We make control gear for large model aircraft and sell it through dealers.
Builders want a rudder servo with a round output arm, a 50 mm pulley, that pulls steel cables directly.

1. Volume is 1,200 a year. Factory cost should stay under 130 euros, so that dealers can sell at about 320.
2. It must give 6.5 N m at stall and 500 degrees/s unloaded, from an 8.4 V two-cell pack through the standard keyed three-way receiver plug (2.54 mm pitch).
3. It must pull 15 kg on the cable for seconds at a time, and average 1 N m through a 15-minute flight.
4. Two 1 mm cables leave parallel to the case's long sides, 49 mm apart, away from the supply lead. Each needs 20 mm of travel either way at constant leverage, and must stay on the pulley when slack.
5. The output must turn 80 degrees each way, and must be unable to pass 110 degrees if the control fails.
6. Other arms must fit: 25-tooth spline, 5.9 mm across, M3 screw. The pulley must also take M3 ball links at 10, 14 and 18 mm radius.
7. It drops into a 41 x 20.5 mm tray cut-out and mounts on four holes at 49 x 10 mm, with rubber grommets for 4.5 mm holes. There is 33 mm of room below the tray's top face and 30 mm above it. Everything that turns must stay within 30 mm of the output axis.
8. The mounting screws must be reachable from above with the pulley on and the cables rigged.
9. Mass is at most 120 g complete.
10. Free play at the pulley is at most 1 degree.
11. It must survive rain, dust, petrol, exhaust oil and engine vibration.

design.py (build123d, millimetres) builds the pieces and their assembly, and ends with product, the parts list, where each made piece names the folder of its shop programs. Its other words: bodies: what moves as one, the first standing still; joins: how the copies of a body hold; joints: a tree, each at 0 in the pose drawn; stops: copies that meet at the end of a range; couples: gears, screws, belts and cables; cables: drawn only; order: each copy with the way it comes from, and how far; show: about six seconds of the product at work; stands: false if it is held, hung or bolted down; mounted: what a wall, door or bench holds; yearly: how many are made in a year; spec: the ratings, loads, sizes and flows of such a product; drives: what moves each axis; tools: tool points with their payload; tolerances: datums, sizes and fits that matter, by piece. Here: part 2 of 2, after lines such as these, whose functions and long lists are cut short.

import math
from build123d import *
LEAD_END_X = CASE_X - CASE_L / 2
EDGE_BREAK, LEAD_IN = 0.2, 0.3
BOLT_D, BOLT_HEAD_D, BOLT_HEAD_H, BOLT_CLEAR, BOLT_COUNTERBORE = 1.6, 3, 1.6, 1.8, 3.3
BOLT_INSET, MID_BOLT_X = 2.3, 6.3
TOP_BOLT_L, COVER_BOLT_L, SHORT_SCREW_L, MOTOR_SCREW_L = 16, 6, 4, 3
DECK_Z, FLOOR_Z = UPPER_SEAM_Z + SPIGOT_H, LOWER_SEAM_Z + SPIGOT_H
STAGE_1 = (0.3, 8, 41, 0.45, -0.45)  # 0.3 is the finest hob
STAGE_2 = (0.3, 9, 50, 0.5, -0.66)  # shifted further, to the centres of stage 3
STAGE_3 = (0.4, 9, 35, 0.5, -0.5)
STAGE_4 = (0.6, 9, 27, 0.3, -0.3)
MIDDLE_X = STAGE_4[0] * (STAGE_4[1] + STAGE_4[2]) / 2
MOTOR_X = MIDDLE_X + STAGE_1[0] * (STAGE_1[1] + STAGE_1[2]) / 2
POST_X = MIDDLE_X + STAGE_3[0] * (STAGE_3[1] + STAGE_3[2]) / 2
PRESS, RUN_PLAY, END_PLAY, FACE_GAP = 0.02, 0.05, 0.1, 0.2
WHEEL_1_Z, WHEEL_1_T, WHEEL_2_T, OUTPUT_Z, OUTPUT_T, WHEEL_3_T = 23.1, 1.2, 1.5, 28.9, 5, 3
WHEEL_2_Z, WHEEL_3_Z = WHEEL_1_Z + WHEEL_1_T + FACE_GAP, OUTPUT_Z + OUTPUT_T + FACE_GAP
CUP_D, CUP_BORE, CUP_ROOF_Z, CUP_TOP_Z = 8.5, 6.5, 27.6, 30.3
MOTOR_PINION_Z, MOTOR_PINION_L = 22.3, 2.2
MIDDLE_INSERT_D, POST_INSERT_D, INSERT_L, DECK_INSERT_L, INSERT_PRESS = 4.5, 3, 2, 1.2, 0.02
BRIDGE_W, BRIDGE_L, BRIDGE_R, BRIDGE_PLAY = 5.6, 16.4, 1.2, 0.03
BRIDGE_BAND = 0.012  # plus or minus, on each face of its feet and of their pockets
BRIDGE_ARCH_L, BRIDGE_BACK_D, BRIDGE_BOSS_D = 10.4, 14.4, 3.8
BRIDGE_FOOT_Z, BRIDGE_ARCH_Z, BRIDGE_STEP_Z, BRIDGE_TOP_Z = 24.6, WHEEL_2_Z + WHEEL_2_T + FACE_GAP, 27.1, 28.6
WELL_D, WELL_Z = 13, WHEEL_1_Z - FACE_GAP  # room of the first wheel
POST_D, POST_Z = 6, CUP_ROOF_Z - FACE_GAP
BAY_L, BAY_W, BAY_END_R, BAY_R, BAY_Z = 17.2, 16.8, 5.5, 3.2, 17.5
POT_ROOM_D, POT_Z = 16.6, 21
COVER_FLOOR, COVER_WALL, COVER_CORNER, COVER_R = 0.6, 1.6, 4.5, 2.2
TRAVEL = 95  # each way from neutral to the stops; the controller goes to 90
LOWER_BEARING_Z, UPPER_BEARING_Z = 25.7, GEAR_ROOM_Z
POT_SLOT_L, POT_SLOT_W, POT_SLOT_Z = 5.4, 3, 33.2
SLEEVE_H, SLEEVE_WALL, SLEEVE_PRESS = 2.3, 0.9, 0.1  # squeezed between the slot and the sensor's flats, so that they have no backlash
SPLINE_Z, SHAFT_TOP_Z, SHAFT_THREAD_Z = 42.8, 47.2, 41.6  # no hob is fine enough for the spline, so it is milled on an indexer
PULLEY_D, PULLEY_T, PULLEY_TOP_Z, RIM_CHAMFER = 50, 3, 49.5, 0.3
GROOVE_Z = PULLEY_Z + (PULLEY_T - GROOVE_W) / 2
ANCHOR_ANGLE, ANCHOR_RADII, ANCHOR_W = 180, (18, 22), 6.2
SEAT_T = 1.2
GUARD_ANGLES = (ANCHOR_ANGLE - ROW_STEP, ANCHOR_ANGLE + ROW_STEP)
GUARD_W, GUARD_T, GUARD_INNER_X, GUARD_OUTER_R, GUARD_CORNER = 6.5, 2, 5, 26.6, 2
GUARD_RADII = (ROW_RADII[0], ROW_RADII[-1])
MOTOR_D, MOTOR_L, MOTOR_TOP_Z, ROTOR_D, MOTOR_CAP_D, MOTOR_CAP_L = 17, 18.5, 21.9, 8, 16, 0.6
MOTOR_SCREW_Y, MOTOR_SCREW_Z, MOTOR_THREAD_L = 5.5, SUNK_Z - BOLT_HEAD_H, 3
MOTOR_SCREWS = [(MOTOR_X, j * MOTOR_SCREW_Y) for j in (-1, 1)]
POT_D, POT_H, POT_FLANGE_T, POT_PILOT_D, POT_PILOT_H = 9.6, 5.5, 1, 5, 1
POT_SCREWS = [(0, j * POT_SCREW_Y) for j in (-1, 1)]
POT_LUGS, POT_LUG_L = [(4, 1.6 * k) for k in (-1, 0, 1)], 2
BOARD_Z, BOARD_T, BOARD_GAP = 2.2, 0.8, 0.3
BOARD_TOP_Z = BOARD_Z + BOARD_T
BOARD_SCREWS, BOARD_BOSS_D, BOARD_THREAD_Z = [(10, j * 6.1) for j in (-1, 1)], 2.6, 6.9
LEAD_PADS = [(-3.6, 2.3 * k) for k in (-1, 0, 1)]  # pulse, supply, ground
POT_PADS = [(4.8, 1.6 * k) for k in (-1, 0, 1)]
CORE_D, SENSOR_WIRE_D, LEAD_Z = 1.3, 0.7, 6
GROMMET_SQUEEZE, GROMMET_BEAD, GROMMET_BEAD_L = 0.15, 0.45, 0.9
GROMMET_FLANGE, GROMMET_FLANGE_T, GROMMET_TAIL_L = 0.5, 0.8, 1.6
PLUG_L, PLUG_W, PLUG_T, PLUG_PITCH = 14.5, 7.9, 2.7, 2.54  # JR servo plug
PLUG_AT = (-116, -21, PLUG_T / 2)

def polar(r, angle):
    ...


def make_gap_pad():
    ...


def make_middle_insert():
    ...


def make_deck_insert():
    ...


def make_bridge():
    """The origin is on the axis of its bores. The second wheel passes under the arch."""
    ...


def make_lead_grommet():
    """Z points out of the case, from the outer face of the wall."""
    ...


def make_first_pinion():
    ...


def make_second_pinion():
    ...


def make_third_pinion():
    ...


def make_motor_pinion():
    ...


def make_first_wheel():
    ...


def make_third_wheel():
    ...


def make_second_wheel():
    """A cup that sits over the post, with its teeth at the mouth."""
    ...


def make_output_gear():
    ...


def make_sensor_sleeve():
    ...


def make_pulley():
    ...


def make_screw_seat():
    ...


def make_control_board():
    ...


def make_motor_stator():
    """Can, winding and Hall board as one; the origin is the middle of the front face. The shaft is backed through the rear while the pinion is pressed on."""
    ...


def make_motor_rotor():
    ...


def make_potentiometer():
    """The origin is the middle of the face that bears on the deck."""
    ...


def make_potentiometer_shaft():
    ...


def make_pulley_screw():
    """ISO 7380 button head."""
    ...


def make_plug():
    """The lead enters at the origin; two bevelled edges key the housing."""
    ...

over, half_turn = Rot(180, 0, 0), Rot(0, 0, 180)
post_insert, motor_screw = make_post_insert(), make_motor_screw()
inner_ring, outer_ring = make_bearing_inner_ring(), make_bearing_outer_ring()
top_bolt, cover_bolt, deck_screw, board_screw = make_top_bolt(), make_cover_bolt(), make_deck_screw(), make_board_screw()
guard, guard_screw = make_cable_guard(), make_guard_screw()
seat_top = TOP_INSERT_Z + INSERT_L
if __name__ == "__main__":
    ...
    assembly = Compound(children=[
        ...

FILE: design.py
        Pos(MIDDLE_X, 0, MOTOR_TOP_Z) * make_deck_insert(),  # Deck insert-1
        Pos(MIDDLE_X, 0, seat_top) * over * make_middle_insert(),  # Middle insert-1
        Pos(POST_X, 0, CUP_ROOF_Z - INSERT_L) * post_insert,  # Post insert-1
        Pos(POST_X, 0, seat_top) * over * post_insert,  # Post insert-2
        Pos(MIDDLE_X, 0, 0) * Rot(0, 0, 90) * make_bridge(),  # Bridge-1
        Pos(MOTOR_X, 0, MOTOR_TOP_Z) * make_motor_stator(),  # Motor stator-1
        Pos(MOTOR_X, 0, MOTOR_TOP_Z) * make_motor_rotor(),  # Motor rotor-1
        Pos(MOTOR_X, 0, MOTOR_PINION_Z) * make_motor_pinion(),  # Motor pinion-1
        *[Pos(x, y, MOTOR_SCREW_Z) * motor_screw for x, y in MOTOR_SCREWS],  # Motor screw
        Pos(MIDDLE_X, 0, WHEEL_1_Z) * half_turn * make_first_wheel(),  # First wheel-1
        Pos(MIDDLE_X, 0, WHEEL_1_Z) * half_turn * make_first_pinion(),  # First pinion-1
        Pos(POST_X, 0, WHEEL_2_Z) * make_second_wheel(),  # Second wheel-1
        Pos(POST_X, 0, CUP_ROOF_Z) * make_second_pinion(),  # Second pinion-1
        Pos(MIDDLE_X, 0, WHEEL_3_Z) * make_third_wheel(),  # Third wheel-1
        Pos(MIDDLE_X, 0, OUTPUT_Z) * make_third_pinion(),  # Third pinion-1
        Location() * make_output_gear(),  # Output gear-1
        Pos(0, 0, POT_SLOT_Z - SLEEVE_H) * make_sensor_sleeve(),  # Sensor sleeve-1
        *[Pos(0, 0, z) * inner_ring for z in (LOWER_BEARING_Z, UPPER_BEARING_Z)],  # Bearing inner ring
        *[Pos(0, 0, z) * outer_ring for z in (LOWER_BEARING_Z, UPPER_BEARING_Z)],  # Bearing outer ring
        Pos(0, 0, POT_Z) * make_potentiometer(),  # Potentiometer-1
        Pos(0, 0, POT_Z) * make_potentiometer_shaft(),  # Potentiometer shaft-1
        *[Pos(x, y, POT_Z - POT_FLANGE_T) * over * deck_screw for x, y in POT_SCREWS],  # Deck screw
        Pos(0, 0, BOARD_Z) * make_control_board(),  # Control board-1
        *[Pos(x, y, BOARD_Z) * over * board_screw for x, y in BOARD_SCREWS],  # Board screw
        Pos(0, 0, COVER_FLOOR) * make_gap_pad(),  # Gap pad-1
        Location(Plane((LEAD_END_X, 0, LEAD_Z), x_dir=(0, 1, 0), z_dir=(-1, 0, 0))) * make_lead_grommet(),  # Lead grommet-1
        Pos(*PLUG_AT) * make_plug(),  # Plug-1
        Location() * make_pulley(),  # Pulley-1
        Pos(0, 0, SHAFT_TOP_Z) * make_screw_seat(),  # Screw seat-1
        Pos(0, 0, SHAFT_TOP_Z + SEAT_T) * make_pulley_screw(),  # Pulley screw-1
        *[Pos(0, 0, PULLEY_TOP_Z) * Rot(0, 0, a) * guard for a in GUARD_ANGLES],  # Cable guard
        *[Pos(*polar(r, a), PULLEY_TOP_Z + GUARD_T) * Rot(0, 0, a) * guard_screw for a in GUARD_ANGLES for r in GUARD_RADII],  # Guard screw
    ])

UP, DOWN, BACK, AHEAD = [0, 0, 1], [0, 0, -1], [-1, 0, 0], [1, 0, 0]
MOTOR = "brushless DC inrunner motor 17 x 18.5, 3650 rpm/V, 8.4 V, 11.5 A and 30 mN m stalled, with three Hall sensors and a thermistor in its winding"
POT = "servo potentiometer 5k linear, 220 deg, flatted 3 mm shaft"
BEARING = "ball bearing R188 6.35 x 12.7 x 3.175, open, static rating 440 N"


def copies(name, first, last):
    return [f"{name}-{k}" for k in range(first, last + 1)]


def made(folder, material, finish):
    return {"folder": folder, "material": material, "finish": finish}


def put(names, way, travel):
    return {"put": names if isinstance(names, list) else [names], "from": way, "travel": travel}


def gear_hinge(name, x):
    return {"name": name, "type": "hinge", "on": "case", "moves": name, "at": [x, 0, OUTPUT_Z], "axis": UP}


def mesh(follows, drive, stage, between):
    return {"follows": follows, "drive": drive, "ratio": -stage[2] / stage[1], "between": between}


def bridge_faces(play, sides):
    """Points on the ends and soles of both feet, or of their pockets, and on the sides of those listed: (along the bridge, across it, z)."""
    end, side, z = (BRIDGE_L - play) / 2, (BRIDGE_W - play) / 2, (BRIDGE_FOOT_Z + DECK_Z) / 2
    inboard = end - BRIDGE_R - EDGE_BREAK
    return [at for k in (-1, 1) for at in ((k * end, 0, z), (k * inboard, 0, BRIDGE_FOOT_Z))] + [(k * inboard, j * side, z) for k in sides for j in (-1, 1)]


def lead_core(k, finish):
    """One core of the flat lead, about 260 mm long, from its pad through the grommet to the plug."""
    y, (x1, y1, z1), floor = k * CORE_D, PLUG_AT, CORE_D / 2 + 0.05
    way = [([*LEAD_PADS[k + 1], BOARD_TOP_Z], [-0.4, 0, 1]), ([-BAY_L / 2 + GROMMET_BEAD_L - 0.4, y, LEAD_Z], BACK), ([LEAD_END_X - GROMMET_FLANGE_T - GROMMET_TAIL_L, y, LEAD_Z], BACK),
           ([-24, y + 0.4, 4.4], [-1, 0.03, -0.17]), ([-48, y + 1.4, 2], [-1, 0.02, -0.03]), ([-80, y + 2.4, 1.4], [-1, 0.02, -0.02]), ([-118, y + 3.6, floor], BACK),
           ([-168, y + 5, floor], BACK), ([-181 - y, -8, floor], [0, -1, 0]), ([-168, y1 - y, floor], AHEAD), ([x1 - 12, y1 - y, z1], AHEAD), ([x1, y1 - k * PLUG_PITCH, z1], AHEAD)]
    return {"d": CORE_D, "finish": finish, "through": [["case", at, along] for at, along in way]}


def sensor_wire(k, finish):
    """From its pad to its lug, with a loop that lets the board come out of the case."""
    (x0, y), (x1, _), lug_z = POT_PADS[k], POT_LUGS[k], POT_Z - POT_H - POT_LUG_L
    r = (lug_z - BOARD_TOP_Z) / 4
    way = [([x0, y, BOARD_TOP_Z], UP), ([x0 - r, y, BOARD_TOP_Z + r], BACK), ([0, y, BOARD_TOP_Z + r], BACK), ([-r, y, BOARD_TOP_Z + 2 * r], UP),
           ([0, y, lug_z - r], AHEAD), ([x1 - r, y, lug_z - r], AHEAD), ([x1, y, lug_z], UP)]
    return {"d": SENSOR_WIRE_D, "finish": finish, "through": [["case", at, along] for at, along in way]}


product = {
    "name": "Brushless servo with 50 mm pull-pull pulley",
    "yearly": 1200,
    "pieces": {
        "Top case": made("top_case", "aluminium 6061-T6", "polished aluminium"),
        "Centre case": made("centre_case", "aluminium 6061-T6", "polished aluminium"),
        "Bottom cover": made("bottom_cover", "aluminium 6061-T6", "polished aluminium"),
        "Pulley": made("pulley", "aluminium 7075-T6", "polished aluminium"),
        "Screw seat": made("screw_seat", "aluminium 7075-T6", "aluminium"),
        "Cable guard": made("cable_guard", "aluminium 6061-T6", "polished aluminium"),
        "Output gear": made("output_gear", "stainless steel 420", "stainless steel"),
        "Third wheel": made("third_wheel", "stainless steel 420", "stainless steel"),
        "Second wheel": made("second_wheel", "stainless steel 420", "stainless steel"),
        "First wheel": made("first_wheel", "stainless steel 303", "stainless steel"),
        "Third pinion": made("third_pinion", "stainless steel 420", "stainless steel"),
        "Second pinion": made("second_pinion", "stainless steel 420", "stainless steel"),
        "First pinion": made("first_pinion", "stainless steel 420", "stainless steel"),
        "Motor pinion": made("motor_pinion", "stainless steel 420", "stainless steel"),
        "Middle insert": made("middle_insert", "phosphor bronze", "bronze"),
        "Post insert": made("post_insert", "phosphor bronze", "bronze"),
        "Deck insert": made("deck_insert", "phosphor bronze", "bronze"),
        "Bridge": made("bridge", "phosphor bronze", "bronze"),
        "Gap pad": made("gap_pad", "silicone", "grey rubber"),
        "Sensor sleeve": made("sensor_sleeve", "TPU", "white plastic"),
        "Control board": made("control_board", "FR4", "green plastic"),
        "Lead grommet": made("lead_grommet", "rubber NBR", "black rubber"),
        "Label": made("label", "PET", "black plastic"),
        "Motor stator": {"bought": MOTOR, "finish": "nickel", "material": "steel", "grams": 17,
                         "threads": [{"male": False, "d": BOLT_D, "pitch": 0.35, "from": [0, y, 0], "to": [0, y, -MOTOR_THREAD_L]} for _, y in MOTOR_SCREWS]},
        "Motor rotor": {"bought": MOTOR, "finish": "steel", "material": "steel", "grams": 4.7},
        "Potentiometer": {"bought": POT, "finish": "black plastic", "material": "PBT-GF30", "grams": 1},
        "Potentiometer shaft": {"bought": POT, "finish": "brass", "material": "brass", "grams": 0.9},
        "Bearing inner ring": {"bought": BEARING, "finish": "steel", "material": "bearing steel 100Cr6", "grams": 0.5},
        "Bearing outer ring": {"bought": BEARING, "finish": "steel", "material": "bearing steel 100Cr6", "grams": 1.1},
        "Top bolt": {"bought": "ISO4762 M1.6x16", "finish": "blackened steel"},
        "Cover bolt": {"bought": "ISO4762 M1.6x6", "finish": "blackened steel"},
        "Deck screw": {"bought": "ISO4762 M1.6x4", "finish": "blackened steel"},
        "Motor screw": {"bought": "ISO4762 M1.6x3", "finish": "blackened steel"},
        "Board screw": {"bought": "low pan head screw M1.6 x 4, JCIS 10-70 No. 0 type 2", "finish": "zinc steel", "material": "steel", "grams": 0.07,
                        "threads": [{"male": True, "d": BOLT_D, "pitch": 0.35, "from": [0, 0, 0], "to": [0, 0, -SHORT_SCREW_L]}]},
        "Pulley screw": {"bought": "ISO7380 M3x6", "finish": "blackened steel"},
        "Guard screw": {"bought": "ISO4762 M3x5", "finish": "stainless steel"},
        "Bolt seal": {"bought": "ORING 1.6x0.3", "finish": "black rubber"},
        "Shaft seal": {"bought": "ORING 6x1", "finish": "black rubber"},
        "Case seal": {"bought": "O-ring 34 x 0.5, NBR 70", "finish": "black rubber", "material": "rubber NBR", "grams": 0.03},
        "Plug": {"bought": "JR servo plug, 3 ways at 2.54 mm, keyed, crimp contacts for 22 AWG", "finish": "black plastic", "material": "PA6", "grams": 0.6},
    },
    "bodies": {
        "case": ["Centre case-1"],
        "output": ["Output gear-1", "Sensor sleeve-1", "Bearing outer ring-1", "Bearing inner ring-2", "Potentiometer shaft-1", "Pulley-1", "Screw seat-1", "Pulley screw-1",
                   *copies("Cable guard", 1, 2), *copies("Guard screw", 1, 4)],
        "third gear": ["Third wheel-1", "Third pinion-1"],
        "second gear": ["Second wheel-1", "Second pinion-1"],
        "first gear": ["First wheel-1", "First pinion-1"],
        "rotor": ["Motor rotor-1", "Motor pinion-1"],
    },
    "joins": [
        # every screw goes in with medium thread-locker, and the gears, journals and spline with grease, which no join names
        *[[name, "Centre case-1", "press"] for name in ("Deck insert-1", "Post insert-1")],
        *[[name, "Top case-1", "press"] for name in ("Middle insert-1", "Post insert-2", "Bearing outer ring-2")],
        *[[name, "Output gear-1", "press"] for name in ("Sensor sleeve-1", "Bearing outer ring-1")],
        *[[f"{n} pinion-1", f"{n} wheel-1", "press"] for n in ("First", "Second", "Third")],  # with retaining compound on the flanks
        ["Motor pinion-1", "Motor rotor-1", "press"],  # lightly, with retaining compound
        ["Screw seat-1", "Pulley-1", "press"],
        ["Motor stator-1", "Control board-1", "solder"],
        ["Lead grommet-1", "Centre case-1", "snap"],
        ["Label-1", "Top case-1", "glue"],
        ["Gap pad-1", "Bottom cover-1", "glue"],  # self-adhesive
    ],
    "joints": [
        {**gear_hinge("output", 0), "range": [-TRAVEL, TRAVEL]},
        gear_hinge("third gear", MIDDLE_X),
        gear_hinge("second gear", POST_X),
        gear_hinge("first gear", MIDDLE_X),
        gear_hinge("rotor", MOTOR_X),
    ],
    "stops": [{"joint": "output", "at": k * TRAVEL, "between": ["Output gear-1", "Top case-1"]} for k in (-1, 1)],
    "couples": [
        mesh("third gear", "output", STAGE_4, ["Third pinion-1", "Output gear-1"]),
        mesh("second gear", "third gear", STAGE_3, ["Second pinion-1", "Third wheel-1"]),
        mesh("first gear", "second gear", STAGE_2, ["First pinion-1", "Second wheel-1"]),
        mesh("rotor", "first gear", STAGE_1, ["Motor pinion-1", "First wheel-1"]),
    ],
    # Stalled: the current limit is trimmed to 6.57 N m, which is 27.5 mN m x 332 x 72% at 10.5 A; the motor's 30 mN m give it down to 66%
    # Free: (8.4 V - 1 A x 0.73 ohms) x 3650 rpm/V / 332 = 506 deg/s
    # "rated" is the working torque for seconds at a time; the case sheds the heat of about 1.3 N m without pause
    "drives": [{"joint": "output", "by": ["Motor stator-1", "Motor rotor-1"], "rated": 3.7, "peak": 6.57, "speed": 500, "brake": False}],
    # the payload is the cable's pull along the rim at the working torque, not a weight that hangs there
    "tools": [{"on": "Pulley-1", "at": [*polar(ANCHOR_RADII[1], ANCHOR_ANGLE), GROOVE_Z], "payload_kg": 15}],
    # 8.4 V rail: two-cell lithium pack through the plug and the red and brown cores, 1 A running, 11.5 A at most; feeds the bridge, its gate drivers and the regulator
    # The plug is the receivers' standard one: its contacts bear about 3 A without pause, and the stall current for moments only
    # 3.3 V rail: regulator on the board, 30 mA; feeds the controller, the shunt's amplifier, the Hall sensors and the potentiometer
    # Motor: six MOSFETs on three push-pull gate drivers, through its three phase pins; its Hall sensors and thermistor reach the controller through six more pins
    # Potentiometer: three wires to the controller's analogue input. Command: orange core, pulses of 3 to 5 V, 1520 us at neutral, up to 333 Hz
    # A 2 milliohm shunt carries the motor's current, and its amplifier gives 0.1 V an ampere; over the limit, the controller's comparator shuts the low-side drivers
    # The firmware, which is no part of this design, lowers that limit as the winding or the board heats, and to 3 A in a lasting stall
    # There is no brake and no stop button: cutting the supply removes the torque. No wire crosses the joint
    "cables": [
        *[lead_core(k, finish) for k, finish in ((-1, "#ff7a14 plastic"), (0, "#e8102a plastic"), (1, "#4a2c22 plastic"))],
        *[sensor_wire(k, finish) for k, finish in enumerate(("red plastic", "white plastic", "black plastic"))],
    ],
    "order": [
        put("Centre case-1", UP, 40),
        put("Post insert-1", UP, 12),
        {"group": "motor", "steps": [put(["Motor stator-1", "Motor rotor-1"], UP, 30), put("Motor pinion-1", UP, 6)]},
        put("@motor", DOWN, 30),
        put(copies("Motor screw", 1, 2), UP, 12),
        put("Deck insert-1", UP, 12),
        put(["Potentiometer-1", "Potentiometer shaft-1"], DOWN, 35),
        put(copies("Deck screw", 1, 2), DOWN, 25),
        put("Lead grommet-1", BACK, 8),
        put("Plug-1", BACK, 10),  # with its lead, which is threaded through the grommet and soldered to the board
        put("Control board-1", DOWN, 8),
        put(copies("Board screw", 1, 2), DOWN, 8),
        {"group": "first gear", "steps": [put("First wheel-1", UP, 5), put("First pinion-1", UP, 5)]},
        put("@first gear", UP, 12),
        {"group": "second gear", "steps": [put("Second wheel-1", UP, 10), put("Second pinion-1", UP, 8)]},
        put("@second gear", UP, 12),
        put("Bridge-1", UP, 16),
        {"group": "output gear", "steps": [put("Output gear-1", UP, 20), put("Sensor sleeve-1", DOWN, 10), put(["Bearing outer ring-1", "Bearing inner ring-1"], DOWN, 6)]},
        put("@output gear", UP, 15),
        {"group": "third gear", "steps": [put("Third pinion-1", UP, 10), put("Third wheel-1", UP, 8)]},
        put("@third gear", UP, 22),
        put("Case seal-1", UP, 25),
        {"group": "top", "steps": [put("Top case-1", UP, 20), put(["Middle insert-1", "Post insert-2", "Shaft seal-1"], DOWN, 20), put(["Bearing outer ring-2", "Bearing inner ring-2"], DOWN, 20)]},
        put("@top", UP, 26),
        put(copies("Bolt seal", 1, 6), UP, 15),
        put(copies("Top bolt", 1, 6), UP, 30),
        {"group": "cover", "steps": [put("Bottom cover-1", DOWN, 6), put(["Gap pad-1", "Case seal-2"], UP, 5), put(copies("Bolt seal", 7, 10), DOWN, 5)]},
        put("@cover", DOWN, 8),
        put(copies("Cover bolt", 1, 4), DOWN, 12),
        put("Label-1", UP, 10),
        {"group": "pulley", "steps": [put("Pulley-1", UP, 10), put("Screw seat-1", UP, 6)]},
        put("@pulley", UP, 10),
        put("Pulley screw-1", UP, 12),
        put(copies("Cable guard", 1, 2), UP, 10),
        put(copies("Guard screw", 1, 4), UP, 10),
    ],
    "show": [
        {"move": {"output": 60}, "seconds": 1},
        {"move": {"output": -60}, "seconds": 1.3},
        {"move": {"output": 90}, "seconds": 1.3},
        {"move": {"output": -90}, "seconds": 1.5},
        {"move": {"output": 0}, "seconds": 1},
    ],
    "tolerances": {
        "Bridge": {"datums": [[(BRIDGE_L + BRIDGE_BACK_D) / 4, 0, DECK_Z], [0, 0, BRIDGE_STEP_Z - FACE_GAP]],
                   "features": [{"at": list(at), "place": BRIDGE_BAND} for at in bridge_faces(BRIDGE_PLAY, [1])]},
        "Centre case": {"datums": [[LEAD_END_X + BOLT_INSET, 0, DECK_Z], [MIDDLE_X, 0, WELL_Z - LEAD_IN], [POST_X, 0, POST_Z - LEAD_IN]],
                        "features": [{"at": [MIDDLE_X - v, u, z], "place": BRIDGE_BAND} for u, v, z in bridge_faces(0, [-1, 1])]},
    },
    "stands": False,
    "mounted": ["Top case-1"],  # its ears are screwed to the aircraft's servo tray
    "spec": {
        "grams": 97,
        "volts": 8.4,
        "loads": [{"joint": "output", "newton_metres": 6.57},
                  {"on": "Pulley-1", "newtons": 270, "way": [0, 1, 0], "at": [*polar(ANCHOR_RADII[1], ANCHOR_ANGLE), GROOVE_Z]}],  # the cable at a stall
    },
}
